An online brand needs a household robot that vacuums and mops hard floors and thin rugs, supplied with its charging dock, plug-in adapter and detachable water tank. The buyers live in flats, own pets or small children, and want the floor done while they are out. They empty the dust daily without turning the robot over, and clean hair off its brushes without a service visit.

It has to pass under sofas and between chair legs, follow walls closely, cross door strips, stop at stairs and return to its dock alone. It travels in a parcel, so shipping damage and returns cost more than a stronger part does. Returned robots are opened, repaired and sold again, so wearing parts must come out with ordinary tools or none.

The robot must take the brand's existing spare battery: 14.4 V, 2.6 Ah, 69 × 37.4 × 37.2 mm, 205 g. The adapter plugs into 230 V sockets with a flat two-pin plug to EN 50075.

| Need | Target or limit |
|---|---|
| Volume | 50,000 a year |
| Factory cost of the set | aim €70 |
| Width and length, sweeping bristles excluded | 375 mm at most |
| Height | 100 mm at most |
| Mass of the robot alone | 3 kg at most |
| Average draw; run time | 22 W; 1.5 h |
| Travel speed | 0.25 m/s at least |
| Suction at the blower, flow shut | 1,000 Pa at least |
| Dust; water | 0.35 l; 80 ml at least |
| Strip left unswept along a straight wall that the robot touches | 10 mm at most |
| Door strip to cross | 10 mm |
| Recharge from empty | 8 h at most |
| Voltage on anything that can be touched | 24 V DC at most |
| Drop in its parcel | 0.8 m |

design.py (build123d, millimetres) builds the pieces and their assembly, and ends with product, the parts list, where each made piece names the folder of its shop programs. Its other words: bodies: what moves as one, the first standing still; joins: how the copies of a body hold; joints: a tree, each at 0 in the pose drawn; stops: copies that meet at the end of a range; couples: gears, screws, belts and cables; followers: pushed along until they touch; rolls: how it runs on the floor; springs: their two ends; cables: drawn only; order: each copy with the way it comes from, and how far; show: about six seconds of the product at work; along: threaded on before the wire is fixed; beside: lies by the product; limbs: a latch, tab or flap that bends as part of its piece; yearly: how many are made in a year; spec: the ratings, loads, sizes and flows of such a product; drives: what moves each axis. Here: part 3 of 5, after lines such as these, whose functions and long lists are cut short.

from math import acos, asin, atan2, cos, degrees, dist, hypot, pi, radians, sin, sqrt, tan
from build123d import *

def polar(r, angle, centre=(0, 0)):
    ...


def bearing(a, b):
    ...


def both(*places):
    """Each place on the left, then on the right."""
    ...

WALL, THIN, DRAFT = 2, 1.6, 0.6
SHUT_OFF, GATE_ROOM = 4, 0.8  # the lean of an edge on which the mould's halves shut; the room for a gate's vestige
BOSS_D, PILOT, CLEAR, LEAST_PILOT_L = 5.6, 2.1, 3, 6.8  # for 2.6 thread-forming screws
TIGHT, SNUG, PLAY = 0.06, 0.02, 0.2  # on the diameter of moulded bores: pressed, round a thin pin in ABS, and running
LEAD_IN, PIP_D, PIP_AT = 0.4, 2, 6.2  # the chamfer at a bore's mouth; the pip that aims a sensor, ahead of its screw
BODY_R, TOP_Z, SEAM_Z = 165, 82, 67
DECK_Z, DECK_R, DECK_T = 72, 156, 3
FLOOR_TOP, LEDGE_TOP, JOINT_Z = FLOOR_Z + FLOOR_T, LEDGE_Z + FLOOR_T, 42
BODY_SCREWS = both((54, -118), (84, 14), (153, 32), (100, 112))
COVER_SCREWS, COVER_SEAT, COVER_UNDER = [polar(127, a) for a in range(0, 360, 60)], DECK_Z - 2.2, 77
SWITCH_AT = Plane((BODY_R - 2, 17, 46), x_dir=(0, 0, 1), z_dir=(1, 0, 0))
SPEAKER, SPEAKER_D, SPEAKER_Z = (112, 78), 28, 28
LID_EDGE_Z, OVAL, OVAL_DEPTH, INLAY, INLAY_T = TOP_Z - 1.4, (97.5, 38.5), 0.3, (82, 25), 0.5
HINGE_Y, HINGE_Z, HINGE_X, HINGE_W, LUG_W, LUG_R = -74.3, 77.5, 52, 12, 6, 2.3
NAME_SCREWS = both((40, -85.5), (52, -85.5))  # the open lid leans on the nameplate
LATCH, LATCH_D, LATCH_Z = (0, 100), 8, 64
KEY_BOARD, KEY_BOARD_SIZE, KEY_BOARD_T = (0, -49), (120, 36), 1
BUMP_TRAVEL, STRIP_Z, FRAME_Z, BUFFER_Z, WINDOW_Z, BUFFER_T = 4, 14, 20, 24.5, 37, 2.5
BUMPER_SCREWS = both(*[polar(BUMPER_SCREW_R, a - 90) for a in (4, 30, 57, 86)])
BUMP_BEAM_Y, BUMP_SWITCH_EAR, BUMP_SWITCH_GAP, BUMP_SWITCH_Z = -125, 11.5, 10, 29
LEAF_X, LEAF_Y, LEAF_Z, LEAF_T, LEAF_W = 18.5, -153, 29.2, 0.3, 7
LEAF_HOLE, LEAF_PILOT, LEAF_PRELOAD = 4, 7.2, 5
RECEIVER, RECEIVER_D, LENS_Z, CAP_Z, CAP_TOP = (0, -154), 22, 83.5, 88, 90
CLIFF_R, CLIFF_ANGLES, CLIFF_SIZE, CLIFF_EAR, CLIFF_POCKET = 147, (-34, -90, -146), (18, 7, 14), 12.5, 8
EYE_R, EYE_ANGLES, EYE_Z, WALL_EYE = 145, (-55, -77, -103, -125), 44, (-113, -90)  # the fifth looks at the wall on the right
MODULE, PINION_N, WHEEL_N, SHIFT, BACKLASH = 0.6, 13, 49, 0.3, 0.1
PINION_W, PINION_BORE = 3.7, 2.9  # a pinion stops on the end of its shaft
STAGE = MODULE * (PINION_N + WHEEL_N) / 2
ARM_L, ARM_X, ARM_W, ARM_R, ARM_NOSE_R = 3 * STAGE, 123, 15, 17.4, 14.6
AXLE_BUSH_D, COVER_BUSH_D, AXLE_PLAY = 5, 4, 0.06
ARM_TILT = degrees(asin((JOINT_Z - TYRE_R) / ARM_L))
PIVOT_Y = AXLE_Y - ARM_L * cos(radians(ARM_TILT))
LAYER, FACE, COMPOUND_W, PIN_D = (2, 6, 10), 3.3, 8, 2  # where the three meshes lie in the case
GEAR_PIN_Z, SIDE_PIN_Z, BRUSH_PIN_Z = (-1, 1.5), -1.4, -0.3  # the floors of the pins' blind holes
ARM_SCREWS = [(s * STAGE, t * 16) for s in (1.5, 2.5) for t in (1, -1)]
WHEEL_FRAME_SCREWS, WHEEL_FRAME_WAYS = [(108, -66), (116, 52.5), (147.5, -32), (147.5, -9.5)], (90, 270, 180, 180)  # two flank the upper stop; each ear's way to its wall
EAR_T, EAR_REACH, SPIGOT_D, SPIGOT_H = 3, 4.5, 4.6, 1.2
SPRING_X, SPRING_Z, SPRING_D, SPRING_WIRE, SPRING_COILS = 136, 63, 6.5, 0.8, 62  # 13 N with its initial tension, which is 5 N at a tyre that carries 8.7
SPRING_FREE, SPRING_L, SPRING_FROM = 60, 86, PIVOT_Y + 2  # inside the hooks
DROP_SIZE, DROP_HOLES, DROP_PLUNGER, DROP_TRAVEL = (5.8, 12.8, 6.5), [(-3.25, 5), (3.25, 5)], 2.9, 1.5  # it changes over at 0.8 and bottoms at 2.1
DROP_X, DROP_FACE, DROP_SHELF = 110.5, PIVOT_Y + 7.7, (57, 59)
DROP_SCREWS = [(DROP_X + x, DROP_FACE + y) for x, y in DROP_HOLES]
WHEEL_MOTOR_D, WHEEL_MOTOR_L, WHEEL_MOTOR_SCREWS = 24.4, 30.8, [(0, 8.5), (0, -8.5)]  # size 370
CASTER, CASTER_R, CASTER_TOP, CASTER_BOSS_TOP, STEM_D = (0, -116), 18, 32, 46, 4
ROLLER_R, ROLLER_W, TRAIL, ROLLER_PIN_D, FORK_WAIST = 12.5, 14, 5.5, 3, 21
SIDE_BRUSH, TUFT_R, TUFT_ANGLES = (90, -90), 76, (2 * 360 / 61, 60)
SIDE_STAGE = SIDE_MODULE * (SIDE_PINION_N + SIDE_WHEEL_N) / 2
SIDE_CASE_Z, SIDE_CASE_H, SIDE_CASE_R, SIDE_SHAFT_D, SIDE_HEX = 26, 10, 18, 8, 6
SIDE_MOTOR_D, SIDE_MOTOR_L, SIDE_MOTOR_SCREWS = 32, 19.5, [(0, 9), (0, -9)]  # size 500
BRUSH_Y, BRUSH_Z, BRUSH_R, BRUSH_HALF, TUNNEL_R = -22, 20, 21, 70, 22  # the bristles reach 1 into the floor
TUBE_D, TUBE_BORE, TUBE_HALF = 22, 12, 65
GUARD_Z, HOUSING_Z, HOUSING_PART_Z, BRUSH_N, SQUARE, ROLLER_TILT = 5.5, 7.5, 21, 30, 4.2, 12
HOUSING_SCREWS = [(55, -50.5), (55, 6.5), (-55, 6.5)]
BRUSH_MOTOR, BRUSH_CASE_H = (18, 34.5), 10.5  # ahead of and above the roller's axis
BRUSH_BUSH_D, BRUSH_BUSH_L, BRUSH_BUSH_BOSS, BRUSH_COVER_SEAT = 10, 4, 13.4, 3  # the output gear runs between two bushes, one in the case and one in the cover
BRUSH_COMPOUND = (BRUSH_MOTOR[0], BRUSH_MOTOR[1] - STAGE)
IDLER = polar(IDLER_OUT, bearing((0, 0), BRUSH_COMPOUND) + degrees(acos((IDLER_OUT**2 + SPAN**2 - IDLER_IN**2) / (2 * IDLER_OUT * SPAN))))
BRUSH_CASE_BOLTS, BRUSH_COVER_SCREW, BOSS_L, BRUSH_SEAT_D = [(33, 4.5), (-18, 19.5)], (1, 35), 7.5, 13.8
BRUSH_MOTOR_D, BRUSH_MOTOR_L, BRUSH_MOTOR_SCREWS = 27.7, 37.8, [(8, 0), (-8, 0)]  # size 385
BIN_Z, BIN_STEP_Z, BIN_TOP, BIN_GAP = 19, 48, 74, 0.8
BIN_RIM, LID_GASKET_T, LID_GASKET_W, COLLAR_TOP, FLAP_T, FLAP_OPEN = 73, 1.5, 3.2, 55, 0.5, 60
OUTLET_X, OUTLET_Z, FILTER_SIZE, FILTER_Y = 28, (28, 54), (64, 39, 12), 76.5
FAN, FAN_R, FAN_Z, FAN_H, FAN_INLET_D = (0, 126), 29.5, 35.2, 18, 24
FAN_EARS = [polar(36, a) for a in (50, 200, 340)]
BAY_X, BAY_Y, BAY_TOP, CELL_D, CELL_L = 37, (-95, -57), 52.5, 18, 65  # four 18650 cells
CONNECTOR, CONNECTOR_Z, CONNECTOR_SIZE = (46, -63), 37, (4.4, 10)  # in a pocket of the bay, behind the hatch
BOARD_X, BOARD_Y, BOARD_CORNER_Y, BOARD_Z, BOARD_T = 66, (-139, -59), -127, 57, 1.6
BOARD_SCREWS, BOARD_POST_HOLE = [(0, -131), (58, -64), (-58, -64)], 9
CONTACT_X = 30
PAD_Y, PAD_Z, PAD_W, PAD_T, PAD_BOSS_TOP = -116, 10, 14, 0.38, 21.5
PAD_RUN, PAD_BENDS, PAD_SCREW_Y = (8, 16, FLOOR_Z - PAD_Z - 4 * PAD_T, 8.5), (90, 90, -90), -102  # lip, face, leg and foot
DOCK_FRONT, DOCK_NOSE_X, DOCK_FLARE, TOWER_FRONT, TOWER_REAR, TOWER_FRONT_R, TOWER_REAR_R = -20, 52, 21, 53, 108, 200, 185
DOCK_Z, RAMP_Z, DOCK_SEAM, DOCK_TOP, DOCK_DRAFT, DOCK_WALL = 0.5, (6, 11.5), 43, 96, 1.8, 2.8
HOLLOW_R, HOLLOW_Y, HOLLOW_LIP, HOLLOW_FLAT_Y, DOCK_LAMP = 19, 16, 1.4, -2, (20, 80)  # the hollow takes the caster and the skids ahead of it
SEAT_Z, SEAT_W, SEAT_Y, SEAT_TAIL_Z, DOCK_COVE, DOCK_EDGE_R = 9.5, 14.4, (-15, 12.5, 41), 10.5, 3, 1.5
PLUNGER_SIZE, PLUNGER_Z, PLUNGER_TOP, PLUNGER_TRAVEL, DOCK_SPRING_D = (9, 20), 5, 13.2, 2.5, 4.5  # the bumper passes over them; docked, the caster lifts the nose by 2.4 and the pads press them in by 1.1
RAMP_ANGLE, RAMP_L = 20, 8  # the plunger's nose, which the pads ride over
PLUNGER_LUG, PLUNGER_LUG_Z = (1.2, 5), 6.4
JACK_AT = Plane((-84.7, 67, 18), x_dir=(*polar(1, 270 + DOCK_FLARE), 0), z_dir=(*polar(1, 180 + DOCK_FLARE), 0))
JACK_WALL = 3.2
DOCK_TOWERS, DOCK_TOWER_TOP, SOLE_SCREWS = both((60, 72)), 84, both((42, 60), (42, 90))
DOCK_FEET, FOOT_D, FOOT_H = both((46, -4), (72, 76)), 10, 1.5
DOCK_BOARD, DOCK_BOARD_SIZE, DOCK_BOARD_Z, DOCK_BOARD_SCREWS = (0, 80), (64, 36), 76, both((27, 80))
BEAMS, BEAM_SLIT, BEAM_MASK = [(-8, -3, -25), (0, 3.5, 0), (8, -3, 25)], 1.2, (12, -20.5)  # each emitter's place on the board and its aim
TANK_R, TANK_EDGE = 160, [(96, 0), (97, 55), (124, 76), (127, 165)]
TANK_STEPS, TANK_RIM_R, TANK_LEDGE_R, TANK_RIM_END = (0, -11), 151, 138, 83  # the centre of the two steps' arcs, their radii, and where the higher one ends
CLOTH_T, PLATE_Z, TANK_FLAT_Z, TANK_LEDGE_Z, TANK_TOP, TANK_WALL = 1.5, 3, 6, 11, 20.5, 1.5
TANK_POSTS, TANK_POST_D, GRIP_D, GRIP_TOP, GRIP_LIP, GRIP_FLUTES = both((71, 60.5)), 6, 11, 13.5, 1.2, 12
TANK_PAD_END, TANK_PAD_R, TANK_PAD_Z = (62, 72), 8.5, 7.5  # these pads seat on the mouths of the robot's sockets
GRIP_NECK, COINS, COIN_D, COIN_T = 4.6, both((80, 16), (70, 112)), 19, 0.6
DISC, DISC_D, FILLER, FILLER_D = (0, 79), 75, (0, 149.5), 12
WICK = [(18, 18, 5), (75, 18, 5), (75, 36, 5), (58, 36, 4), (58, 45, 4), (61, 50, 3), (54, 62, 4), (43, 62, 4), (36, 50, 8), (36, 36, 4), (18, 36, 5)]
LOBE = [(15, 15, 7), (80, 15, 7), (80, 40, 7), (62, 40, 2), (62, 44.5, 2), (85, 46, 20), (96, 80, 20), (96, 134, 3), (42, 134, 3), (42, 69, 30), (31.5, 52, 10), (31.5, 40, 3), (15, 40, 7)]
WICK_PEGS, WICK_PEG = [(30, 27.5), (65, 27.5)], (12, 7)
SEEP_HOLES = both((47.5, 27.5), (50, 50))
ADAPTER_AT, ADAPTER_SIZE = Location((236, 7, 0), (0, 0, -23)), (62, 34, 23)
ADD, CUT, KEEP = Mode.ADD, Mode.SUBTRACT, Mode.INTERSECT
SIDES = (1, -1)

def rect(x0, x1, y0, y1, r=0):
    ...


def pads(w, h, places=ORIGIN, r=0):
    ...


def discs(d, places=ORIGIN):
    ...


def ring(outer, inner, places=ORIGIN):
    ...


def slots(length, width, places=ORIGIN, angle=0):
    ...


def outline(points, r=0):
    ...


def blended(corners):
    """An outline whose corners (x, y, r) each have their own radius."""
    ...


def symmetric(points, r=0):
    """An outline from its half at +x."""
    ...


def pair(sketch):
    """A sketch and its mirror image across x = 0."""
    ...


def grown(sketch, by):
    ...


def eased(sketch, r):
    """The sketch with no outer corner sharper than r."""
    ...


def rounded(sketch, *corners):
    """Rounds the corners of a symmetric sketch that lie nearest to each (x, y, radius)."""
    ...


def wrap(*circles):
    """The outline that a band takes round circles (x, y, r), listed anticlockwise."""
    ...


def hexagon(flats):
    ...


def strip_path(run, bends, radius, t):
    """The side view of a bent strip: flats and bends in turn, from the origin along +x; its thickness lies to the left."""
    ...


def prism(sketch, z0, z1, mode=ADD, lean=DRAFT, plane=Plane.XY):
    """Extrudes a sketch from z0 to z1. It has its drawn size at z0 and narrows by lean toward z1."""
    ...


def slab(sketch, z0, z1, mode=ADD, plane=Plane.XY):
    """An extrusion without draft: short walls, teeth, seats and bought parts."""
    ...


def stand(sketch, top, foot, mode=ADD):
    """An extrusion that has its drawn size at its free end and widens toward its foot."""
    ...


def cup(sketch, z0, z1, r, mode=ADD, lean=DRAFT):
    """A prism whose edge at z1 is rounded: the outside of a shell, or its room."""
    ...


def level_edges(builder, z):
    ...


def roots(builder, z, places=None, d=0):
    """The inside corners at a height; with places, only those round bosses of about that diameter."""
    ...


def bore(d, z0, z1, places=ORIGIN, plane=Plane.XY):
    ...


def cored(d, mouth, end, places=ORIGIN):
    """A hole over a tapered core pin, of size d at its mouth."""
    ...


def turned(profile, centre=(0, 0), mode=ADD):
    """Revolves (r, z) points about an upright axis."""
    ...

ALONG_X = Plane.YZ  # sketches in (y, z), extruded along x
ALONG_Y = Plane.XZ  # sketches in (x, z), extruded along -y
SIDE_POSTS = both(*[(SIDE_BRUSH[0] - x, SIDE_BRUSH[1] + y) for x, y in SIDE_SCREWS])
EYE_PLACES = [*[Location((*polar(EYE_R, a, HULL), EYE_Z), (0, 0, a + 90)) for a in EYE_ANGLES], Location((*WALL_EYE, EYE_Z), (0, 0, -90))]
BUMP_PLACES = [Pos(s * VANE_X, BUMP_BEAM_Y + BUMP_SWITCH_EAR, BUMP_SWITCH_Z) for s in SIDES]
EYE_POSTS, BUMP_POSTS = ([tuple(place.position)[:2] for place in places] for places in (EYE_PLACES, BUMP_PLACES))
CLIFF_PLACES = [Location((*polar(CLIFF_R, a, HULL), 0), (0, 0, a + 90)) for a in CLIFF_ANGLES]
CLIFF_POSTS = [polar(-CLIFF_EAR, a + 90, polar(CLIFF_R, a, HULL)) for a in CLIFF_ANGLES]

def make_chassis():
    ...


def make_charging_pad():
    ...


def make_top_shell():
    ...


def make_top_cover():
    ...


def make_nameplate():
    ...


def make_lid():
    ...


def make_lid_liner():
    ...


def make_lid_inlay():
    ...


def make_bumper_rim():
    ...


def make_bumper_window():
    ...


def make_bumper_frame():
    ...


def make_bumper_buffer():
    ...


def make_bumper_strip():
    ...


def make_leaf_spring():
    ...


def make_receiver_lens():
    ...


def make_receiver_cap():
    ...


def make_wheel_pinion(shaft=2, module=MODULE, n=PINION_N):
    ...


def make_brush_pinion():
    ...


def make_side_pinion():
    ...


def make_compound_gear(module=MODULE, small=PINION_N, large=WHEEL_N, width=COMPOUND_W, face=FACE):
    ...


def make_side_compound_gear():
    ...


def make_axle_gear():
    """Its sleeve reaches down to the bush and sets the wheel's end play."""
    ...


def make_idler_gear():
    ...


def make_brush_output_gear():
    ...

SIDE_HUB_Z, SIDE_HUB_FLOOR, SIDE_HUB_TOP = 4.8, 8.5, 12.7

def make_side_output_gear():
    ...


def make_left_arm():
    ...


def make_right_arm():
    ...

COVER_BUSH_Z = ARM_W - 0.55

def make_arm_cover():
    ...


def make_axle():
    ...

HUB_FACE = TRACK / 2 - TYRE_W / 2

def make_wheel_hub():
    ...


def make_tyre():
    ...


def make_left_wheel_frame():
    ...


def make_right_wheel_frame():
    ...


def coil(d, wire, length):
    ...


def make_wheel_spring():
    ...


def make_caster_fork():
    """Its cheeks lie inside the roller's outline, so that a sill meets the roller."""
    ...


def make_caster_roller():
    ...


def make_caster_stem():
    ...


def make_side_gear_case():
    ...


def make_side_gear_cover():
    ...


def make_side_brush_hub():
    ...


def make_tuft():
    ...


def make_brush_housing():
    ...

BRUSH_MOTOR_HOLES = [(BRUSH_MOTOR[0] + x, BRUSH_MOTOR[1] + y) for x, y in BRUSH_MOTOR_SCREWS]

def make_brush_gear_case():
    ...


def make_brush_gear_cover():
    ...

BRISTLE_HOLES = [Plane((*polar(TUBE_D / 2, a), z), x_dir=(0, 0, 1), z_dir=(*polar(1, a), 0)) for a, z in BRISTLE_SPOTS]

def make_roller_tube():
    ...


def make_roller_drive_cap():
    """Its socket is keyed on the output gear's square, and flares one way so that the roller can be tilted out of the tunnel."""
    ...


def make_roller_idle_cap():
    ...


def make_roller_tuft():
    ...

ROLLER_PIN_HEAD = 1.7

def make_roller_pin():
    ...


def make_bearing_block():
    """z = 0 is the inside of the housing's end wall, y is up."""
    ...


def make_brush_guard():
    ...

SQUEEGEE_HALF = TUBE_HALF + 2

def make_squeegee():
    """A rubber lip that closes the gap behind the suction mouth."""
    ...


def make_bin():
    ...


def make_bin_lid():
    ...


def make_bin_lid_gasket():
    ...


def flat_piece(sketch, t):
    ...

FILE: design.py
# Boards
def main_board_plan():
    with BuildSketch() as s:
        with BuildLine():
            ThreePointArc((-BOARD_X, BOARD_CORNER_Y), (0, BOARD_Y[0]), (BOARD_X, BOARD_CORNER_Y))
            Polyline((BOARD_X, BOARD_CORNER_Y), (BOARD_X, BOARD_Y[1]), (-BOARD_X, BOARD_Y[1]), (-BOARD_X, BOARD_CORNER_Y))
        make_face()
    return s.sketch - discs(CLEAR, BOARD_SCREWS) - discs(BOARD_POST_HOLE, [p for p in BODY_SCREWS if p[1] < 0])


def make_main_board():
    return flat_piece(main_board_plan(), BOARD_T)


def make_key_board():
    return flat_piece(pads(*KEY_BOARD_SIZE), KEY_BOARD_T)


DOCK_BOARD_HOLES = [(x - DOCK_BOARD[0], y - DOCK_BOARD[1]) for x, y in DOCK_BOARD_SCREWS]


def make_dock_board():
    return flat_piece(pads(*DOCK_BOARD_SIZE) - discs(CLEAR, DOCK_BOARD_HOLES), BOARD_T)


# Dock
def dock_wedge(by):
    x = DOCK_NOSE_X + by / cos(radians(DOCK_FLARE))
    slope = tan(radians(DOCK_FLARE))
    return symmetric([(x - by * slope, DOCK_FRONT - by), (x + 140 * slope, DOCK_FRONT + 140)]) & discs(2 * (TOWER_REAR_R + by), [(0, TOWER_REAR - TOWER_REAR_R)])


def dock_plan(by=0):
    return rounded(dock_wedge(by + 0.8), (DOCK_NOSE_X, DOCK_FRONT, 20 + by), (93, 84, 9.8 + by))


def tower_plan(by=0):
    return rounded(dock_wedge(by) - discs(2 * (TOWER_FRONT_R - by), [(0, TOWER_FRONT - TOWER_FRONT_R)]), (74, 38, 18 + by), (93, 84, 9 + by))


def hollow_plan(by=0):
    return wrap((0, -60, HOLLOW_R + 3 + by), (0, HOLLOW_Y, HOLLOW_R + by))


def ramp_z(y):
    return RAMP_Z[0] + (RAMP_Z[1] - RAMP_Z[0]) * (y - DOCK_FRONT) / (TOWER_FRONT - DOCK_FRONT)


def ramp(drop):
    """Cuts off what stands above the ramp, or above a face that lies so much under it."""
    slab(outline([(DOCK_FRONT - 5, ramp_z(DOCK_FRONT - 5) - drop), (TOWER_FRONT, RAMP_Z[1] - drop), (120, RAMP_Z[1] - drop), (120, 20), (DOCK_FRONT - 5, 20)]), -110, 110, CUT, ALONG_X)


SOLE_TOP, SOLE_BOSS_Z = DOCK_Z + WALL, DOCK_Z + 3.8
CONTACTS = both((CONTACT_X, 0))
SEAM_IN = (DOCK_SEAM - DOCK_Z) * tan(radians(DOCK_DRAFT))


def jack_seat(reach, mode=ADD):
    slab(discs(11), 0, reach, mode, JACK_AT)
    slab(discs(8.2), 0, -5, mode, JACK_AT)


def tower_cove():
    """The blend from the ramp into the tower's front."""
    with BuildPart() as cove:
        slab(outline([(20, RAMP_Z[0]), (120, RAMP_Z[0]), (120, ramp_z(120)), (20, ramp_z(20))]), -110, 110, plane=ALONG_X)
        prism(tower_plan(), DOCK_Z, DOCK_SEAM, lean=DOCK_DRAFT)
        fillet([e for e in cove.edges() if abs(e.center().Z - ramp_z(e.center().Y)) < 0.01 and abs(e.center().X) < 100 and 25 < e.center().Y < 115], DOCK_COVE)
        prism(dock_plan(-DOCK_EDGE_R - 0.3) & rect(-100, 100, 25, TOWER_FRONT + 2), RAMP_Z[0] + 1, 20, KEEP, DOCK_DRAFT)


def make_dock_base():
    (w, d), (nose, step, tail) = PLUNGER_SIZE, SEAT_Y
    with BuildPart() as room:
        prism(dock_plan(-WALL) - hollow_plan(WALL), DOCK_Z, 14, lean=DOCK_DRAFT)
        ramp(WALL)
        cup(tower_plan(-DOCK_WALL), DOCK_Z, DOCK_SEAM - DOCK_WALL, DOCK_WALL / 2, lean=DOCK_DRAFT)
        prism(pads(w + 1.4, tail - nose - WALL, both((CONTACT_X, (tail + nose + WALL) / 2))), DOCK_Z, SEAT_Z - WALL)
        stand(pads(w + 3.2, d + 3.2, CONTACTS, 1.5), SOLE_TOP + 0.2, SEAT_Z, CUT)  # the plungers' guides
    with BuildPart() as p:
        prism(dock_plan(), DOCK_Z, 14, lean=DOCK_DRAFT)
        ramp(0)
        fillet([e for e in p.edges() if e.bounding_box().min.Z > RAMP_Z[0] - 1 and not e.is_interior and abs(e.center().Y - TOWER_FRONT) > 0.1], DOCK_EDGE_R)
        prism(pads(SEAT_W, step - nose + 3, both((CONTACT_X, (step + nose + 3) / 2)), 2.5), DOCK_Z + 1, SEAT_Z, lean=2)
        prism(pads(SEAT_W + 0.4, tail - step, both((CONTACT_X, (tail + step) / 2))), DOCK_Z + 1, SEAT_TAIL_Z, lean=2)
        prism(tower_plan(), DOCK_Z, DOCK_SEAM, lean=DOCK_DRAFT)
        tower_cove()
        with BuildPart(mode=CUT):  # the hollow for caster and skids, whose floor rises from a thin lip
            prism(hollow_plan(), HOLLOW_LIP - 0.5, 14, lean=-8)
            slab(outline([(DOCK_FRONT - 1, HOLLOW_LIP), (HOLLOW_FLAT_Y, SOLE_TOP), (TOWER_FRONT, SOLE_TOP), (TOWER_FRONT, 20), (DOCK_FRONT - 1, 20)]), -40, 40, KEEP, ALONG_X)
        slab(tower_plan(-SEAM_IN - DOCK_WALL - 0.2) - tower_plan(-SEAM_IN - DOCK_WALL - 1.6), DOCK_SEAM, DOCK_SEAM + 2.5)  # locates the cover
        stand(discs(9.4, DOCK_TOWERS), DOCK_TOWER_TOP, DOCK_SEAM)
        stand(discs(BOSS_D, DOCK_BOARD_SCREWS), DOCK_BOARD_Z, DOCK_SEAM)
        add(room.part, mode=CUT)
        stand(discs(BOSS_D, SOLE_SCREWS), SOLE_BOSS_Z, DOCK_SEAM - 1)
        stand(discs(2.8, SOLE_SCREWS), SOLE_BOSS_Z + 9.5, DOCK_SEAM + 3, CUT)
        cored(PILOT, SOLE_BOSS_Z, SOLE_BOSS_Z + 8, SOLE_SCREWS)
        stand(discs(5.8, DOCK_TOWERS), DOCK_TOWER_TOP - WALL, DOCK_SEAM - 3, CUT)
        bore(CLEAR, DOCK_TOWER_TOP - WALL, DOCK_TOWER_TOP, DOCK_TOWERS)
        cored(PILOT, DOCK_BOARD_Z, DOCK_BOARD_Z - 9, DOCK_BOARD_SCREWS)
        stand(discs(2.6, DOCK_BOARD_SCREWS), DOCK_BOARD_Z - 10.5, DOCK_SEAM - 3, CUT)
        stand(pads(w + 0.4, d + 0.4, CONTACTS, 0.6) + pads(CONTACT_W + 0.8, d + 1.1, CONTACTS), SEAT_Z, SOLE_TOP, CUT)
        stand(pads(w + 2 * PLUNGER_LUG[0] + 1.4, PLUNGER_LUG[1] + 0.6, CONTACTS), PLUNGER_LUG_Z, SOLE_TOP, CUT)
        stand(pads(3, 4, both((CONTACT_X, d / 2 + 1))), SEAT_Z - WALL, SOLE_TOP, CUT)  # each contact's wire
        slab(pads(24, 7, [(0, 96)], 3), DOCK_SEAM - DOCK_WALL, DOCK_SEAM, CUT)  # the leads to the board
        x, y, z = JACK_AT.origin
        prism(Location((x, y, 0), (0, 0, DOCK_FLARE)) * rect(1.2, JACK_WALL - 0.1, -8.5, 8.5), z - 8.5, DOCK_SEAM - DOCK_WALL, lean=-DRAFT)  # the nut's seat
        jack_seat(3, CUT)
    return p.part


def make_dock_window_cover():
    with BuildPart() as p:
        prism(tower_plan(-SEAM_IN), DOCK_SEAM, DOCK_TOP, lean=DOCK_DRAFT)
        fillet(p.edges().group_by(Axis.Z)[-1], 1.5)
        cup(tower_plan(-SEAM_IN - DOCK_WALL), DOCK_SEAM, DOCK_TOP - DOCK_WALL, DOCK_WALL / 2, CUT, DOCK_DRAFT)
        stand(discs(BOSS_D, DOCK_TOWERS), DOCK_TOWER_TOP, DOCK_TOP - 2)
        fillet(roots(p, DOCK_TOP - DOCK_WALL), DOCK_WALL / 4)
        cored(PILOT, DOCK_TOWER_TOP, DOCK_TOP - 2, DOCK_TOWERS)
        bore(2.2, DOCK_TOP - 3, DOCK_TOP, [DOCK_LAMP])
    return p.part


def make_dock_sole():
    with BuildPart() as p:
        slab(dock_plan(-WALL - 0.3) - hollow_plan(WALL + 0.3), DOCK_Z, SOLE_TOP)
        slab(rect(-30, 30, p.part.bounding_box().max.Y + 0.3 - GATE_ROOM, TOWER_REAR), DOCK_Z, SOLE_TOP, CUT)  # a flat keeps the gate off the base
        slab(discs(9, SOLE_SCREWS), SOLE_TOP, SOLE_BOSS_Z)
        bore(5.6, DOCK_Z, SOLE_BOSS_Z - THIN, SOLE_SCREWS)
        bore(CLEAR, DOCK_Z, SOLE_BOSS_Z, SOLE_SCREWS)
        slab(discs(DOCK_SPRING_D - 1.2, CONTACTS), SOLE_TOP, SOLE_TOP + 3)  # spring seats
        bore(FOOT_D + 0.6, DOCK_Z, FOOT_H, DOCK_FEET)
    return p.part


CONTACT_T, CONTACT_W, CONTACT_R, CONTACT_BENDS, CONTACT_FOOT = 0.3, 5, 0.6, (90 - RAMP_ANGLE, RAMP_ANGLE, 90), 6
CONTACT_Y = PLUNGER_SIZE[1] / 2 - 0.1  # its legs grip the plunger
RAMP_FOOT = (-CONTACT_Y, PLUNGER_TOP - RAMP_L * sin(radians(RAMP_ANGLE)))

CONTACT_CORNERS = [(-CONTACT_Y, CONTACT_FOOT), RAMP_FOOT, polar(RAMP_L, RAMP_ANGLE, RAMP_FOOT), (CONTACT_Y, PLUNGER_TOP), (CONTACT_Y, CONTACT_FOOT)]
SETBACKS = [CONTACT_R * tan(radians(bend / 2)) for bend in (0, *CONTACT_BENDS, 0)]
CONTACT_RUN = [dist(*CONTACT_CORNERS[k : k + 2]) - SETBACKS[k] - SETBACKS[k + 1] for k in range(4)]
DOCK_SPRING_L = PLUNGER_TOP - 1.2 - SOLE_TOP
DOCK_SPRING_WIRE, DOCK_SPRING_COILS, DOCK_SPRING_FREE = 0.35, 6, 12.5  # 1.2 N on a docked pad


def make_dock_plunger():
    w, d = PLUNGER_SIZE
    with BuildPart() as p:
        stand(pads(w, d, r=1.2), PLUNGER_TOP, PLUNGER_Z)
        nose = polar(-0.3, RAMP_ANGLE, RAMP_FOOT)
        slab(outline([(nose[0], 0), (-nose[0], 0), (-nose[0], PLUNGER_TOP), CONTACT_CORNERS[2], nose], 1), -w, w, KEEP, ALONG_X)
        slab(pads(w + 2 * PLUNGER_LUG[0], PLUNGER_LUG[1]), PLUNGER_Z, PLUNGER_LUG_Z)  # stop lugs
        prism(pads(w - 3, d - 3, r=1), PLUNGER_Z, RAMP_FOOT[1] - 0.6, CUT)
        prism(rect(1.7 - w / 2, w / 2 - 1.7, -2.6, d / 2 - 1.7, 1), RAMP_FOOT[1] - 0.6, PLUNGER_TOP - 1.2, CUT)
    return p.part


def make_dock_contact():
    with BuildPart() as p:
        slab(strip_path(CONTACT_RUN, CONTACT_BENDS, CONTACT_R, CONTACT_T), -CONTACT_W / 2, CONTACT_W / 2)
    return p.part


def make_dock_spring():
    return coil(DOCK_SPRING_D, DOCK_SPRING_WIRE, DOCK_SPRING_L)


GUIDE_H = 7


def make_beam_guide():
    """Two slits in line pass a beam of 5 degrees straight ahead; the mask keeps each wide beam to its own side of it."""
    (reach, front), (_, emitter, _), roof = BEAM_MASK, BEAMS[1], GUIDE_H - 1.4
    with BuildPart() as p:
        slab(pads(80, 60), roof, GUIDE_H)
        slits = rect(BEAM_SLIT / 2, reach, front, front + 1.4) + rect(BEAM_SLIT / 2, 3, emitter - 9, emitter - 7.6)
        prism(pair(slits + rect(2.2, 3.6, front, emitter - 1.5) + rect(18.4, 19.8, -13, -6.5)), roof, 0)
        prism(discs(5.8, DOCK_BOARD_HOLES), roof, 0)
        fillet(roots(p, roof), 0.4)
        slab(rect(-20, 20, front, -6, 1) + rect(-3.6, 3.6, -7, emitter - 1.5) + pair(outline([(16, -10), (16, -6.5), (25, 3), (30.5, -1), (20, -12)])) + discs(7, DOCK_BOARD_HOLES), 0, GUIDE_H, KEEP)
        bore(CLEAR, 0, GUIDE_H, DOCK_BOARD_HOLES)
    return p.part


# Tank
def tank_plan():
    return rounded(symmetric(TANK_EDGE) & discs(2 * TANK_R), (TANK_EDGE[0][0], 0, 2), (125, 100, 18), (*TANK_EDGE[2], 4), (*TANK_EDGE[1], 4))


def tank_rim(by=0):
    """The higher step of the reservoir, drawn in by a wall."""
    band = (grown(tank_plan(), -0.4) & rect(-140, 140, TANK_RIM_END, 170)) - discs(2 * TANK_RIM_R, [TANK_STEPS])
    band = rounded(band, (125, TANK_RIM_END, 2.6), (117, TANK_RIM_END, 2.6))
    return grown(band, -by) if by else band


def tank_ledge(by=0):
    band = rounded(grown(tank_plan(), -0.4) - discs(2 * TANK_LEDGE_R, [TANK_STEPS]), (112, 66, 3))
    return grown(band, -by) if by else band


def tank_pads(by=0):
    return pair(wrap((*TANK_POSTS[0], TANK_PAD_R - by), (*TANK_PAD_END, TANK_PAD_R - 2 - by)))


def tank_lobes(by=0):
    lobes = pair(blended(LOBE))
    return (grown(lobes, -by) if by else lobes) & discs(2 * TANK_LEDGE_R + 7, [TANK_STEPS])


def wick_pegs(by=0):
    return slots(WICK_PEG[0] + 2 * by, WICK_PEG[1] + 2 * by, both(*WICK_PEGS))


def make_tank_plate():
    with BuildPart() as p:
        slab(tank_plan(), CLOTH_T, PLATE_Z)
        ribs = pair(rect(86, 87, 13, 49) + rect(93.5, 94.5, 1.5, 52) + pads(13, 1, [(87.5, y) for y in (27, 40)]) + rect(76.5, 77.5, 1.5, 13)) + rect(-94.5, 94.5, 12.5, 14)
        slab(ribs + ring(DISC_D + 3.4, DISC_D + 0.6, [DISC]) + pads(1.2, DISC_D + 1, [DISC]) + pads(DISC_D + 1, 1.2, [DISC]), PLATE_Z, PLATE_Z + 1.5)
        tongue = tank_ledge(TANK_WALL + 0.15) - tank_ledge(TANK_WALL + 1.15)
        slab(tongue - tank_lobes(), PLATE_Z, PLATE_Z + 1)  # locates the top
        slab(rect(-7, 7, 17, 28, 2) - rect(-2, 2, 15, 21.5), CLOTH_T, PLATE_Z, CUT)  # hook for hanging it up
        bore(COIN_D + 0.6, CLOTH_T, CLOTH_T + COIN_T, COINS)
        bore(1.5, CLOTH_T, PLATE_Z, SEEP_HOLES)
    return p.part


def make_tank_top():
    w, recess = TANK_WALL, TANK_TOP - 2
    with BuildPart() as p:
        cup(tank_rim(), PLATE_Z, TANK_TOP, 1, lean=2)
        prism(tank_ledge(), PLATE_Z, TANK_LEDGE_Z, lean=2)
        with BuildPart() as step:
            prism(ring(2 * TANK_RIM_R + 2, 2 * TANK_LEDGE_R + 4, [TANK_STEPS]), PLATE_Z, TANK_LEDGE_Z, lean=2)
            prism(ring(2 * TANK_RIM_R + 2, 2 * TANK_RIM_R, [TANK_STEPS]), PLATE_Z, TANK_LEDGE_Z + w, lean=2)
            fillet(min(level_edges(step, TANK_LEDGE_Z), key=lambda e: abs(e.radius - TANK_RIM_R)), w / 2)
            slab(rect(-120, 120, TANK_RIM_END + 3.5, 170), PLATE_Z, TANK_TOP, KEEP)
        slab(tank_lobes(), PLATE_Z, TANK_FLAT_Z)
        fillet(roots(p, TANK_FLAT_Z), w / 2)
        prism(tank_pads(), TANK_FLAT_Z, TANK_PAD_Z, lean=15)
        bore(4.5, TANK_PAD_Z - 0.5, TANK_PAD_Z, both(TANK_PAD_END))
        slab(rect(-30, 30, 130, 170), recess, TANK_TOP, CUT)
        prism(discs(TANK_POST_D, TANK_POSTS), TANK_PAD_Z, GRIP_TOP - GRIP_LIP, lean=1)
        slab(discs(GRIP_NECK, TANK_POSTS), GRIP_TOP - GRIP_LIP, GRIP_TOP)  # the washer seats on this
        cup(eased(tank_rim(w) & rect(-40, 40, 130, 170), w), PLATE_Z, recess - w, w / 2, CUT, 2)
        cup(eased(tank_rim(w) - rect(-32, 32, 130, 170), w), PLATE_Z, TANK_TOP - w, w / 2, CUT, 2)
        cup(tank_ledge(w), PLATE_Z, TANK_LEDGE_Z - w, w / 2, CUT, 2)
        cup(eased(tank_lobes(w), 1), PLATE_Z, TANK_FLAT_Z - w, w / 2, CUT, 0)
        prism(tank_pads(w), TANK_FLAT_Z - w, TANK_PAD_Z - w, CUT, 15)
        slab(wick_pegs(-0.2) - wick_pegs(-1.4), TANK_FLAT_Z - w, PLATE_Z + 0.1)
        cored(PILOT, GRIP_TOP, TANK_PAD_Z - 0.1, TANK_POSTS)
        bore(FILLER_D, recess - w, recess, [FILLER])
    return p.part


def make_tank_grip():
    """A fluted sleeve of 40 Shore A that is pushed into its socket under the robot."""
    h = GRIP_TOP - TANK_PAD_Z
    with BuildPart() as p:
        slab(discs(GRIP_D) - discs(1.6, [polar(GRIP_D / 2, 360 * k / GRIP_FLUTES) for k in range(GRIP_FLUTES)]), 0, h)
        turned([(GRIP_D / 2 - 0.6, h), (GRIP_D / 2 + 0.6, h - 2), (GRIP_D / 2 + 0.6, h)], mode=CUT)
        prism(discs(TANK_POST_D - TIGHT), 0, h - GRIP_LIP, CUT, 1)
        bore(GRIP_NECK, 0, h)
    return p.part


def make_fill_plug():
    with BuildPart() as p:
        slab(slots(24, 17), 0, WALL)
        slab(slots(30, 11, [(-11, 0)]) + slots(24, 8, [(11, 0)]), 0, 1.4)  # tabs
        r = FILLER_D / 2
        turned([(0, 0), (r + 0.3, 0), (r + 0.3, -TANK_WALL), (r + 0.6, -TANK_WALL - 0.5), (r - 0.4, -4.5), (0, -4.5)])  # a bead springs out under the wall
        prism(discs(FILLER_D - 4), -4.5, 0, CUT, 3)
        bore(2.5, 0.8, WALL)
        bore(1.3, 0, WALL)  # lets air in, and so sets the drip
    return p.part


def wick_plan():
    return blended(WICK) - wick_pegs()


def cloth_plan():
    return grown(tank_plan(), -1.5) - rect(-9, 9, 15, 30, 2)


def make_wick():
    return flat_piece(wick_plan(), TANK_FLAT_Z - TANK_WALL - PLATE_Z)


def make_mop_cloth():
    return flat_piece(cloth_plan(), CLOTH_T)


def make_tank_disc():
    return flat_piece(discs(DISC_D + 3), 0.5)


# Bought parts
def screw(d, length, head, height, point=0.8):
    """A pan head screw with a cross recess."""
    with BuildPart() as p:
        turned([(0, -length), (d / 10 if point > 0.2 else d * 0.38, -length), (d / 2, point * d - length), (d / 2, 0), (head / 2, 0), (head / 2, height * 0.55), (head * 0.33, height), (0, height)])
        slab(pads(head * 0.5, d * 0.22) + pads(d * 0.22, head * 0.5), height * 0.4, height, CUT)
    return p.part


def tapping(d, length):
    return screw(d, length, round(1.9 * d, 1), round(0.83 * d, 2))


def dowel(d, length):
    with BuildPart() as p:
        slab(discs(d), 0, length)
        chamfer(p.edges().filter_by(GeomType.CIRCLE), 0.2)
    return p.part


def bush(d, outer, length):
    with BuildPart() as p:
        slab(ring(outer, d + 0.02), 0, length)
        chamfer(p.edges().filter_by(GeomType.CIRCLE), 0.3)
    return p.part


def make_clip():
    with BuildPart() as p:
        slab(ring(7, 3.2) - outline([(-1.35, 0), (1.35, 0), (1.35, 1.2), (2, 4), (-2, 4), (-1.35, 1.2)]), 0, 0.6)
    return p.part


def motor_can(d, length, boss, shaft, holes, thread, tabs):
    """A brushed motor, its face on z = 0 and its body below."""
    with BuildPart() as p:
        slab(discs(d), 0, 4 - length)
        fillet(p.edges().group_by(Axis.Z)[-1], 0.8)
        slab(discs(d - 0.8), 4 - length, -length)
        slab(discs(boss), 0, THIN)
        slab(pads(0.5, 2.4, both((d / 3, 0))), -length, -length - tabs)
        bore(shaft + 0.04, THIN, -length)
        bore(thread, 0, -3.2, holes)
    return p.part


def motor_shaft(d, back, front):
    with BuildPart() as p:
        slab(discs(d), -back, front)
        chamfer(p.edges().filter_by(GeomType.CIRCLE), 0.2)
    return p.part


def make_encoder_board():
    with BuildPart() as p:
        slab(ring(WHEEL_MOTOR_D - 1, 4) - pads(0.54, 2.44, both((WHEEL_MOTOR_D / 3, 0))), 0, -1.2)
        slab(pads(3, 2, [(0, -8.5)]), -1.2, -3)  # Hall sensor
        slab(pads(11, 3.6, [(0, 8.4)]), -1.2, -4.6)  # socket
    return p.part


def make_blower():
    ear_z = (2, 4)
    with BuildPart() as p:
        slab(discs(2 * FAN_R) + rect(-42, 0, FAN_R - 16, FAN_R - 0.5), 0, FAN_H)
        slab(discs(10, FAN_EARS) + Sketch([Rot(0, 0, bearing((0, 0), e)) * rect(FAN_R - 1, hypot(*e), -4.5, 4.5) for e in FAN_EARS]), *ear_z)
        slab(discs(32), FAN_H, FAN_H + 11)  # stator and driver
        slab(discs(2 * FAN_R - 3, [(0, 0)]) + rect(-43, 0, FAN_R - 14.5, FAN_R - 2), 1.5, FAN_H - 1.5, CUT)
        bore(FAN_INLET_D, 0, 1.5)
        bore(3.04, FAN_H - 1.5, FAN_H + 9)
        bore(5.6, *ear_z, FAN_EARS)
    return p.part


def make_impeller():
    with BuildPart() as p:
        slab(discs(48), 13.5, 15)
        slab(ring(48, FAN_INLET_D), 2.5, 3.5)
        slab(Sketch([Rot(0, 0, a) * outline([(11.5, 0), (17, -5), (19.5, -13), (20.3, -12.4), (17.9, -4.6), (12.2, 0.7)]) for a in range(0, 360, 40)]), 3.5, 13.5)
        slab(discs(3), 10, FAN_H + 8.9)
    return p.part


def make_grommet():
    with BuildPart() as p:
        turned([(2, 0), (4, 0), (4, 2), (2.8, 2), (2.8, 4), (4, 4), (4, 6), (2, 6)])
    return p.part


def make_battery():
    half = CELL_D / 2 + 0.2
    with BuildPart() as p:
        slab(discs(CELL_D + 1, [(y, z) for y in (-half, half) for z in (-half + 0.1, half - 0.1)]) + pads(CELL_D + 12, CELL_D) + pads(CELL_D, CELL_D + 12), -CELL_L / 2 - 2, CELL_L / 2 + 2, plane=ALONG_X)
    return p.part


def make_battery_socket():
    """z = 0 is the face that bears on the panel."""
    w, d = CONNECTOR_SIZE
    with BuildPart() as p:
        slab(pads(w, d), -6, 7)
        slab(pads(w + 3, d + 1), -1.2, 0)
        for way in SIDES:  # snap wings
            slab(outline([(way * (w / 2 - 0.2), WALL + 0.05), (way * (w / 2 + 0.7), WALL + 0.05), (way * (w / 2 - 0.2), 6.5)]), -2, 2, plane=ALONG_Y)
    return p.part


def make_battery_plug():
    w, d = CONNECTOR_SIZE
    with BuildPart() as p:
        slab(pads(w, d), -12, -6)
        slab(rect(-w / 2 - 1.6, -w / 2, -1.5, 1.5), -11, -3)  # thumb latch
    return p.part


def make_cliff_sensor():
    w, d, h = CLIFF_SIZE
    with BuildPart() as p:
        slab(pads(w, d), 0, h)
        slab(rect(-CLIFF_EAR - 3, 1 - w / 2, -3, 3), CLIFF_POCKET, CLIFF_POCKET + WALL)
        bore(CLEAR, 0, h, [(-CLIFF_EAR, 0)])
        bore(4, 0, 3, both((4, 0)))  # emitter and receiver
        slab(pads(w - 3, d - 3), h - 2, h, CUT)
    return p.part


def make_obstacle_sensor():
    """Its screw is at the origin and it looks along -y."""
    with BuildPart() as p:
        slab(rect(-8, 8, -10, -3.5), 0, 9)
        slab(rect(-3.5, 3.5, -4, 3.5), 0, WALL)
        bore(CLEAR, 0, WALL)
        bore(PIP_D + 0.1, 0, 2, [(0, -PIP_AT)])
        bore(4, 10, 7, both((4, 4.5)), ALONG_Y)
    return p.part


def make_bump_switch():
    """A slotted optical switch. Its screw is at the origin and its slot opens along -y."""
    half, beam = BUMP_SWITCH_GAP / 2, -BUMP_SWITCH_EAR
    with BuildPart() as p:
        slab(rect(-half - 4, half + 4, beam - 3, beam + 7) - rect(-half, half, beam - 4, beam + 3.5), 0, 6)
        slab(rect(-3.5, 3.5, beam + 6, 3.5), 0, WALL)
        bore(CLEAR, 0, WALL)
        bore(PIP_D + 0.1, 0, 2, [(0, -PIP_AT)])
    return p.part


def make_drop_switch():
    w, d, h = DROP_SIZE
    with BuildPart() as p:
        slab(pads(w, d), 0, h)
        slab(pads(0.9, 0.5, [(0, y) for y in (-5, 0, 5)]), h, h + 3)
        bore(2.1, -w, w, DROP_HOLES, ALONG_X)
        bore(2.1, 0, 3.6)
    return p.part


def make_speaker():
    with BuildPart() as p:
        turned([(0, 1.2), (SPEAKER_D / 2 - 2, 0.4), (SPEAKER_D / 2 - 2, 0), (SPEAKER_D / 2, 0), (SPEAKER_D / 2, 2.4), (7, 3.2), (7, 5), (0, 5)])
    return p.part


def make_main_switch():
    with BuildPart() as p:
        slab(pads(15, 10.5), 0, 1.5)
        slab(pads(13.5, 8.5), 0, -10.5)
        for way in SIDES:  # snap wings
            slab(outline([(way * 6.5, -1.7), (way * 7.3, -1.7), (way * 6.5, -6)]), -2, 2, plane=ALONG_Y)
        slab(pads(0.8, 2.8, [(0, 0), (5, 0)]), -10.5, -16.5)
        slab(pads(11.2, 6.8), -2, 1.5, CUT)
    return p.part


def make_switch_rocker():
    with BuildPart() as p:
        slab(outline([(-5.5, -2), (5.5, -2), (5.5, 1.6), (0, 1.8), (-5.5, 3.6)]), -3.3, 3.3, plane=ALONG_Y)
    return p.part


def make_latch():
    with BuildPart() as p:
        slab(discs(LATCH_D), 0, -12)
        slab(discs(LATCH_D + 2), 0, 1)
        for way in SIDES:  # snap wings
            slab(outline([(way * 3.6, LATCH_Z - DECK_Z - 0.05), (way * 4.6, LATCH_Z - DECK_Z - 0.05), (way * 3.6, -12)]), -1, 1, plane=ALONG_Y)
        bore(5.1, 1, -6)
    return p.part


def make_ir_receiver():
    with BuildPart() as p:
        slab(pads(9, 7, [(0, 0.5)]), -1, 0)
        slab(discs(5), 0, 2.9)
    return p.part


def make_hepa_filter():
    w, h, t = FILTER_SIZE
    w, h = w - 3.3, h - 3.3
    pleats = [(-w / 2 + 1 + k * (w - 2) / 30, 9.6 if k % 2 else 2.4) for k in range(31)]
    with BuildPart() as p:
        slab(pads(w, h, r=0.5) - pads(w - 2.4, h - 2.4), 0, 10.3)
        slab(outline([*pleats, *[(x, z - 1.8) for x, z in reversed(pleats)]]), 1 - h / 2, h / 2 - 1, plane=ALONG_Y)
    return p.part


def make_jack():
    with BuildPart() as p:
        turned([(2.74, 2), (5, 2), (5, 0), (4, 0), (4, -8), (3.25, -8), (3.25, -13), (0, -13), (0, -7.5), (2.74, -7.5)])
    return p.part


def make_jack_nut():
    with BuildPart() as p:
        slab(hexagon(13), 0, 4)
        turned([(4, 0), (6.5, 0), (7.9, 0.8), (7.9, 3.2), (6.5, 4), (4, 4)], mode=KEEP)
    return p.part


def make_foot():
    with BuildPart() as p:
        turned([(0, 0), (FOOT_D / 2, 0), (FOOT_D / 2 - 0.8, -FOOT_H), (0, -FOOT_H)])
    return p.part


def make_adapter():
    w, d, h = ADAPTER_SIZE
    x = w / 2 - 10
    with BuildPart() as p:
        slab(pads(w, d, r=3), 0, h)
        fillet(p.edges().filter_by(Axis.Z, reverse=True), 1.2)
        slab(pads(w + 1, d + 1) - pads(w - 0.8, d - 0.8, r=2.6), 15, 15.6, CUT)
        slab(outline([(x + dx, y) for dx, y in ((0, -17.6), (6.85, -10.8), (6.85, 10.8), (0, 17.6), (-6.85, 10.8), (-6.85, -10.8))], 2), h - 1, h + 17)
        slab(discs(3.8, [(x, 9.3), (x, -9.3)]), h + 17, h + 27)
        for k in range(5):  # strain relief
            slab(discs(7.5 - 0.6 * k, [(0, 12)]), -w / 2 - 2.4 * k + 0.1, -w / 2 - 2.4 * k - 1.5, plane=ALONG_X)
        slab(discs(4, [(0, 12)]), -w / 2 + 1, -w / 2 - 12, plane=ALONG_X)
    return p.part


def make_adapter_pin():
    with BuildPart() as p:
        slab(discs(4), 0, 9)
        fillet(p.edges().group_by(Axis.Z)[-1], 1.6)
    return p.part


def make_barrel_plug():
    with BuildPart() as p:
        turned([(0, -7.4), (2.75, -7.4), (2.75, 2.2), (4.5, 2.2), (4.2, 20), (3, 21), (2.2, 34), (0, 34)])  # 5.5 x 2.1
    return p.part


def make_ferrite():
    with BuildPart() as p:
        turned([(0, -14), (2.5, -14), (2.5, -11.5), (5, -11.5), (6, -10.5), (6, 10.5), (5, 11.5), (2.5, 11.5), (2.5, 14), (0, 14)])
    return p.part


# Places
FLIP = Rot(180, 0, 0)
X, Y, Z = [1, 0, 0], [0, 1, 0], [0, 0, 1]
DOWN, FORE = [0, 0, -1], [0, -1, 0]


def facing(origin, x_dir, z_dir):
    return Location(Plane(origin, x_dir=x_dir, z_dir=z_dir))


def along_x(x, y, z, way=1):
    return facing((x, y, z), (0, way, 0), (way, 0, 0))


def down(places, z, at=Location()):
    return [at * Pos(x, y, z) for x, y in places]


def up(places, z, at=Location()):
    return [place * FLIP for place in down(places, z, at)]


def meshing(driver, angle, n, driven, m):
    """The angle at which a gear of m teeth meshes with its driver of n."""
    line = bearing(driver, driven)
    return line + 180 + 180 / m + (line - angle) * n / m


def point(place, *xyz):
    return [round(v, 3) for v in (place * Pos(*xyz)).position]


ARMS = [facing((s * ARM_X, PIVOT_Y, JOINT_Z), (0, *polar(1, -ARM_TILT)), (s, 0, 0)) for s in SIDES]
WHEELS = [arm * Pos(ARM_L, 0, HUB_FACE - ARM_X) for arm in ARMS]
SIDE_DRIVES = [Pos(s * SIDE_BRUSH[0], SIDE_BRUSH[1], SIDE_CASE_Z) * Rot(0, 0, 90 + 90 * s) for s in SIDES]
SIDE_MOTORS = [drive * Pos(0, 0, SIDE_CASE_H + THIN) * FLIP for drive in SIDE_DRIVES]
SIDE_HUBS = [Pos(x, y, 0) * Rot(0, 0, a) for (x, y), a in zip(both(SIDE_BRUSH), TUFT_ANGLES)]
BRUSH_BOX = along_x(-BRUSH_HALF - WALL, BRUSH_Y, BRUSH_Z, -1)
IDLER_TURN = meshing(BRUSH_COMPOUND, -90, PINION_N, IDLER, BRUSH_N)
BRUSH_TURN = Rot(0, 0, meshing(IDLER, IDLER_TURN, BRUSH_N, (0, 0), BRUSH_N))
ROLLER = along_x(0, BRUSH_Y, BRUSH_Z)
FILTER_AT = facing((0, FILTER_Y - FILTER_SIZE[2], BIN_Z + THIN + FILTER_SIZE[1] / 2), X, Y)
FAN_AT = Pos(*FAN, FAN_Z)
PAD_PLACES = [facing((s * CONTACT_X, PAD_Y - PAD_RUN[1] / 2 - 2 * PAD_T, PAD_Z + 2 * PAD_T + PAD_RUN[0]), DOWN, X) for s in SIDES]
LEAF_PLACES = [Pos(s * (LEAF_X - LEAF_HOLE), LEAF_Y - LEAF_T, LEAF_Z) * Rot(0, 90 - 90 * s, 0) for s in SIDES]
DROP_PLACES = [facing((s * DROP_X, DROP_FACE, DROP_SHELF[1] + DROP_SIZE[0] / 2), Z, Y) for s in SIDES]
STRIKE_Z = TOP_Z - WALL - 0.6

if __name__ == "__main__":
    screw_6, screw_8, screw_12, screw_16, screw_19 = (tapping(2.6, length) for length in (6, 8, 12, 16, 19))
    big_screw, small_screw, switch_screw = tapping(2.9, 9.5), tapping(2.2, 6.5), tapping(2, 10)
    m3_screw, m2_5_screw = screw(3, 4, 5.6, 2.4, 0.12), screw(2.5, 4, 5, 2.1, 0.12)
    pin_12, pin_14, pin_24 = (dowel(PIN_D, length) for length in (12, 14, 24))
    pinion, compound, axle_gear, arm_cover, axle, hub, tyre = make_wheel_pinion(), make_compound_gear(), make_axle_gear(), make_arm_cover(), make_axle(), make_wheel_hub(), make_tyre()
    wheel_motor, wheel_shaft = motor_can(WHEEL_MOTOR_D, WHEEL_MOTOR_L, 6.4, 2, WHEEL_MOTOR_SCREWS, 3, 2.5), motor_shaft(2, WHEEL_MOTOR_L + 5, LAYER[0] + PINION_BORE)
    side_motor, side_shaft = motor_can(SIDE_MOTOR_D, SIDE_MOTOR_L, 6.4, 2, SIDE_MOTOR_SCREWS, 2.5, 2.5), motor_shaft(2, SIDE_MOTOR_L, 2.2 + PINION_BORE)
    side_case, side_cover, side_gear, side_compound, side_pinion = make_side_gear_case(), make_side_gear_cover(), make_side_output_gear(), make_side_compound_gear(), make_side_pinion()
    side_hub, tuft, bristles, leaf, pad = make_side_brush_hub(), make_tuft(), make_roller_tuft(), make_leaf_spring(), make_charging_pad()
    encoder, encoder_disc, wheel_spring = make_encoder_board(), flat_piece(ring(12, 1.96), 2), make_wheel_spring()
    wheel_bush, cover_bush, brush_bush = bush(AXLE_BUSH_D, 8, 8), bush(COVER_BUSH_D, 8, 3), bush(6, BRUSH_BUSH_D, BRUSH_BUSH_L)
    cliff, eye, bump_switch, drop_switch, drop_plunger = make_cliff_sensor(), make_obstacle_sensor(), make_bump_switch(), make_drop_switch(), flat_piece(discs(2), 4.4)
    sleeve, washer, hook_coin = flat_piece(ring(4, 3), 6), flat_piece(ring(7, 3.2), 0.5), flat_piece(discs(COIN_D), COIN_T)
    grommet, grip, foot, wick = make_grommet(), make_tank_grip(), make_foot(), make_wick()
    plunger, contact, dock_spring, adapter_pin = make_dock_plunger(), make_dock_contact(), make_dock_spring(), make_adapter_pin()

    assembly = Compound(children=[
        make_chassis(),  # Chassis-1
        make_top_shell(),  # Top shell-1
        make_top_cover(),  # Top cover-1
        make_nameplate(),  # Nameplate-1
        *[place * big_screw for place in up(BODY_SCREWS, JOINT_Z - WALL)],  # Body screw
        *[place * screw_8 for place in up(COVER_SCREWS + NAME_SCREWS, COVER_SEAT)],  # Cover screw
        Location(SWITCH_AT) * make_main_switch(),  # Main switch-1
        Location(SWITCH_AT) * make_switch_rocker(),  # Main switch rocker-1
        Pos(*SPEAKER, SPEAKER_Z) * make_speaker(),  # Speaker-1

        make_lid(),  # Lid-1
        make_lid_liner(),  # Lid liner-1
        Pos(0, 0, TOP_Z - OVAL_DEPTH - INLAY_T) * make_lid_inlay(),  # Lid inlay-1
        Pos(*KEY_BOARD, TOP_Z - WALL) * Rot(0, 180, 0) * make_key_board(),  # Key board-1
        *[along_x(s * (HINGE_X - LUG_W), HINGE_Y, HINGE_Z, s) * pin_24 for s in SIDES],  # Lid pin
        Pos(*LATCH, DECK_Z) * make_latch(),  # Push latch-1
        Pos(*LATCH, STRIKE_Z - 11) * dowel(5, 11),  # Push latch plunger-1
        Pos(*LATCH, STRIKE_Z) * flat_piece(discs(8), 0.6),  # Latch strike-1

        make_bumper_frame(),  # Bumper frame-1
        make_bumper_window(),  # Bumper window-1
        make_bumper_rim(),  # Bumper rim-1
        make_bumper_buffer(),  # Bumper buffer-1
        make_bumper_strip(),  # Bumper strip-1
        *[place * screw_8 for place in up(BUMPER_SCREWS, FRAME_Z - WALL)],  # Bumper screw
        Pos(*RECEIVER, LENS_Z) * make_receiver_lens(),  # Receiver lens-1
        Pos(*RECEIVER, CAP_Z) * make_receiver_cap(),  # Receiver cap-1
        Pos(*RECEIVER, LENS_Z - WALL) * make_ir_receiver(),  # Infrared receiver-1
        *[place * leaf for place in LEAF_PLACES],  # Leaf spring
        *[facing((s * LEAF_X, LEAF_Y - LEAF_T, LEAF_Z), X, FORE) * small_screw for s in SIDES],  # Leaf screw
        *[place * bump_switch for place in BUMP_PLACES],  # Bumper switch
        *[place * Pos(0, 0, LEDGE_TOP) * cliff for place in CLIFF_PLACES],  # Cliff sensor
        *[place * eye for place in EYE_PLACES],  # Obstacle sensor
        *[place * screw_8 for place in down(EYE_POSTS, EYE_Z + WALL) + down(BUMP_POSTS, BUMP_SWITCH_Z + WALL) + down(CLIFF_POSTS, LEDGE_TOP + CLIFF_POCKET + WALL)],  # Sensor screw

        ARMS[0] * make_left_arm(),  # Left arm-1
        ARMS[1] * make_right_arm(),  # Right arm-1
        *[arm * arm_cover for arm in ARMS],  # Arm cover
        *[place * small_screw for arm in ARMS for place in down(ARM_SCREWS, ARM_W + THIN, arm)],  # Arm screw
        *[arm * wheel_motor for arm in ARMS],  # Wheel motor
        *[arm * wheel_shaft for arm in ARMS],  # Wheel motor shaft
        *[place * m3_screw for arm in ARMS for place in down(WHEEL_MOTOR_SCREWS, THIN, arm)],  # Wheel motor screw
        *[arm * Pos(0, 0, -WHEEL_MOTOR_L) * Rot(0, 0, 90 - 90 * s) * encoder for arm, s in zip(ARMS, SIDES)],  # Encoder board
        *[arm * Pos(0, 0, -WHEEL_MOTOR_L - 4.6) * encoder_disc for arm in ARMS],  # Encoder magnet
        *[arm * Pos(0, 0, LAYER[0]) * pinion for arm in ARMS],  # Wheel pinion
        *[arm * Pos((k + 1) * STAGE, 0, LAYER[k]) * compound for arm in ARMS for k in range(2)],  # Compound gear
        *[arm * Pos((k + 1) * STAGE, 0, GEAR_PIN_Z[k]) * pin_14 for arm in ARMS for k in range(2)],  # Wheel gear pin
        *[arm * Pos(ARM_L, 0, LAYER[2]) * axle_gear for arm in ARMS],  # Axle gear
        *[arm * Pos(ARM_L, 0, THIN - 8) * wheel_bush for arm in ARMS],  # Axle bush
        *[arm * Pos(ARM_L, 0, COVER_BUSH_Z) * cover_bush for arm in ARMS],  # Cover bush
        *[wheel * axle for wheel in WHEELS],  # Axle
        *[wheel * hub for wheel in WHEELS],  # Wheel hub
        *[wheel * tyre for wheel in WHEELS],  # Tyre
        make_left_wheel_frame(),  # Left wheel frame-1
        make_right_wheel_frame(),  # Right wheel frame-1
        *[place * big_screw for place in down(both(*WHEEL_FRAME_SCREWS), JOINT_Z + EAR_T)],  # Wheel frame screw
        *[facing((s * SPRING_X, SPRING_FROM, SPRING_Z), X, Y) * wheel_spring for s in SIDES],  # Wheel spring
        *[place * drop_switch for place in DROP_PLACES],  # Drop switch
        *[place * Pos(0, 0, -DROP_PLUNGER) * drop_plunger for place in DROP_PLACES],  # Drop switch plunger
        *[place * switch_screw for place in down(both(*DROP_SCREWS), DROP_SHELF[1] + DROP_SIZE[0])],  # Drop switch screw

        Pos(*CASTER, 0) * make_caster_fork(),  # Caster fork-1
        Pos(*CASTER, CASTER_TOP - 5) * make_caster_stem(),  # Caster stem-1
        Pos(*CASTER, CASTER_BOSS_TOP + 0.22) * make_clip(),  # Caster clip-1
        along_x(0, CASTER[1] + TRAIL, ROLLER_R) * make_caster_roller(),  # Caster roller-1
        along_x(-10, CASTER[1] + TRAIL, ROLLER_R) * dowel(ROLLER_PIN_D, 20),  # Caster pin-1

        *[drive * side_case for drive in SIDE_DRIVES],  # Side gear case
        *[drive * Pos(0, 0, SIDE_CASE_H) * side_cover for drive in SIDE_DRIVES],  # Side gear cover
        *[place * screw_12 for place in down(SIDE_POSTS, SIDE_CASE_Z + SIDE_CASE_H + THIN)],  # Side drive screw
        *[place * side_motor for place in SIDE_MOTORS],  # Side motor
        *[place * side_shaft for place in SIDE_MOTORS],  # Side motor shaft
        *[place * m2_5_screw for motor in SIDE_MOTORS for place in down(SIDE_MOTOR_SCREWS, THIN, motor)],  # Side motor screw

        *[motor * Pos(0, 0, 2.2) * side_pinion for motor in SIDE_MOTORS],  # Side pinion
        *[drive * Pos(SIDE_STAGE, 0, SIDE_CASE_H - 1) * FLIP * side_compound for drive in SIDE_DRIVES],  # Side compound gear
        *[drive * Pos(SIDE_STAGE, 0, SIDE_PIN_Z) * pin_12 for drive in SIDE_DRIVES],  # Side gear pin
        *[drive * Pos(0, 0, LAYER[0]) * Rot(0, 0, a % 60) * side_gear for drive, a in zip(SIDE_DRIVES, TUFT_ANGLES)],  # Side output gear
        *[place * side_hub for place in SIDE_HUBS],  # Side brush hub
        *[place * Rot(0, 0, a) * tuft for place in SIDE_HUBS for a in range(0, 360, 120)],  # Side brush tuft
        *[place * small_screw for place in up(both(SIDE_BRUSH), SIDE_HUB_FLOOR - THIN)],  # Side brush screw

        make_brush_housing(),  # Brush housing-1
        *[place * screw_8 for place in down(HOUSING_SCREWS, HOUSING_PART_Z + WALL)],  # Housing screw
        BRUSH_BOX * make_brush_gear_case(),  # Brush gear case-1
        BRUSH_BOX * Pos(0, 0, BRUSH_CASE_H) * make_brush_gear_cover(),  # Brush gear cover-1
        *[place * screw_19 for place in down(BRUSH_CASE_BOLTS, BRUSH_CASE_H + THIN, BRUSH_BOX)],  # Brush case screw
        BRUSH_BOX * Pos(*BRUSH_COVER_SCREW, BRUSH_CASE_H + THIN) * screw_8,  # Brush cover screw-1
        BRUSH_BOX * Pos(*BRUSH_MOTOR) * motor_can(BRUSH_MOTOR_D, BRUSH_MOTOR_L, 10, 2.3, BRUSH_MOTOR_SCREWS, 2.5, 4),  # Brush motor-1
        BRUSH_BOX * Pos(*BRUSH_MOTOR) * motor_shaft(2.3, BRUSH_MOTOR_L, 6.5 + PINION_BORE),  # Brush motor shaft-1
        *[place * m2_5_screw for place in down(BRUSH_MOTOR_HOLES, THIN, BRUSH_BOX)],  # Brush motor screw
        BRUSH_BOX * Pos(*BRUSH_MOTOR, 6.5) * Rot(0, 0, -90) * make_brush_pinion(),  # Brush pinion-1
        BRUSH_BOX * Pos(*BRUSH_COMPOUND, 10) * Rot(0, 0, -90) * FLIP * compound,  # Compound gear-5
        BRUSH_BOX * Pos(*BRUSH_COMPOUND, BRUSH_PIN_Z) * pin_14,  # Brush gear pin-1
        BRUSH_BOX * Pos(*IDLER, 2.4) * Rot(0, 0, IDLER_TURN) * make_idler_gear(),  # Idler gear-1
        BRUSH_BOX * Pos(0, 0, 2.4) * make_brush_output_gear(),  # Brush output gear-1
        *[BRUSH_BOX * Pos(0, 0, z) * brush_bush for z in (-1.8, BRUSH_CASE_H - BRUSH_BUSH_L)],  # Brush bush
        ROLLER * make_roller_tube(),  # Roller tube-1
        *[ROLLER * Location(hole) * bristles for hole in BRISTLE_HOLES],  # Roller tuft
        along_x(-TUBE_HALF, BRUSH_Y, BRUSH_Z, -1) * make_roller_drive_cap(),  # Roller drive cap-1
        ROLLER * Pos(0, 0, TUBE_HALF) * make_roller_idle_cap(),  # Roller idle cap-1
        ROLLER * Pos(0, 0, BRUSH_HALF + ROLLER_PIN_HEAD) * FLIP * make_roller_pin(),  # Roller pin-1
        ROLLER * Pos(0, 0, BRUSH_HALF) * make_bearing_block(),  # Bearing block-1
        Pos(0, BRUSH_Y, 0) * make_brush_guard(),  # Brush guard-1
        along_x(-SQUEEGEE_HALF, BRUSH_Y, 0) * make_squeegee(),  # Squeegee-1

        make_bin(),  # Bin-1
        make_bin_lid(),  # Bin lid-1
        Pos(0, 0, BIN_TOP - LID_GASKET_T) * make_bin_lid_gasket(),  # Bin lid gasket-1
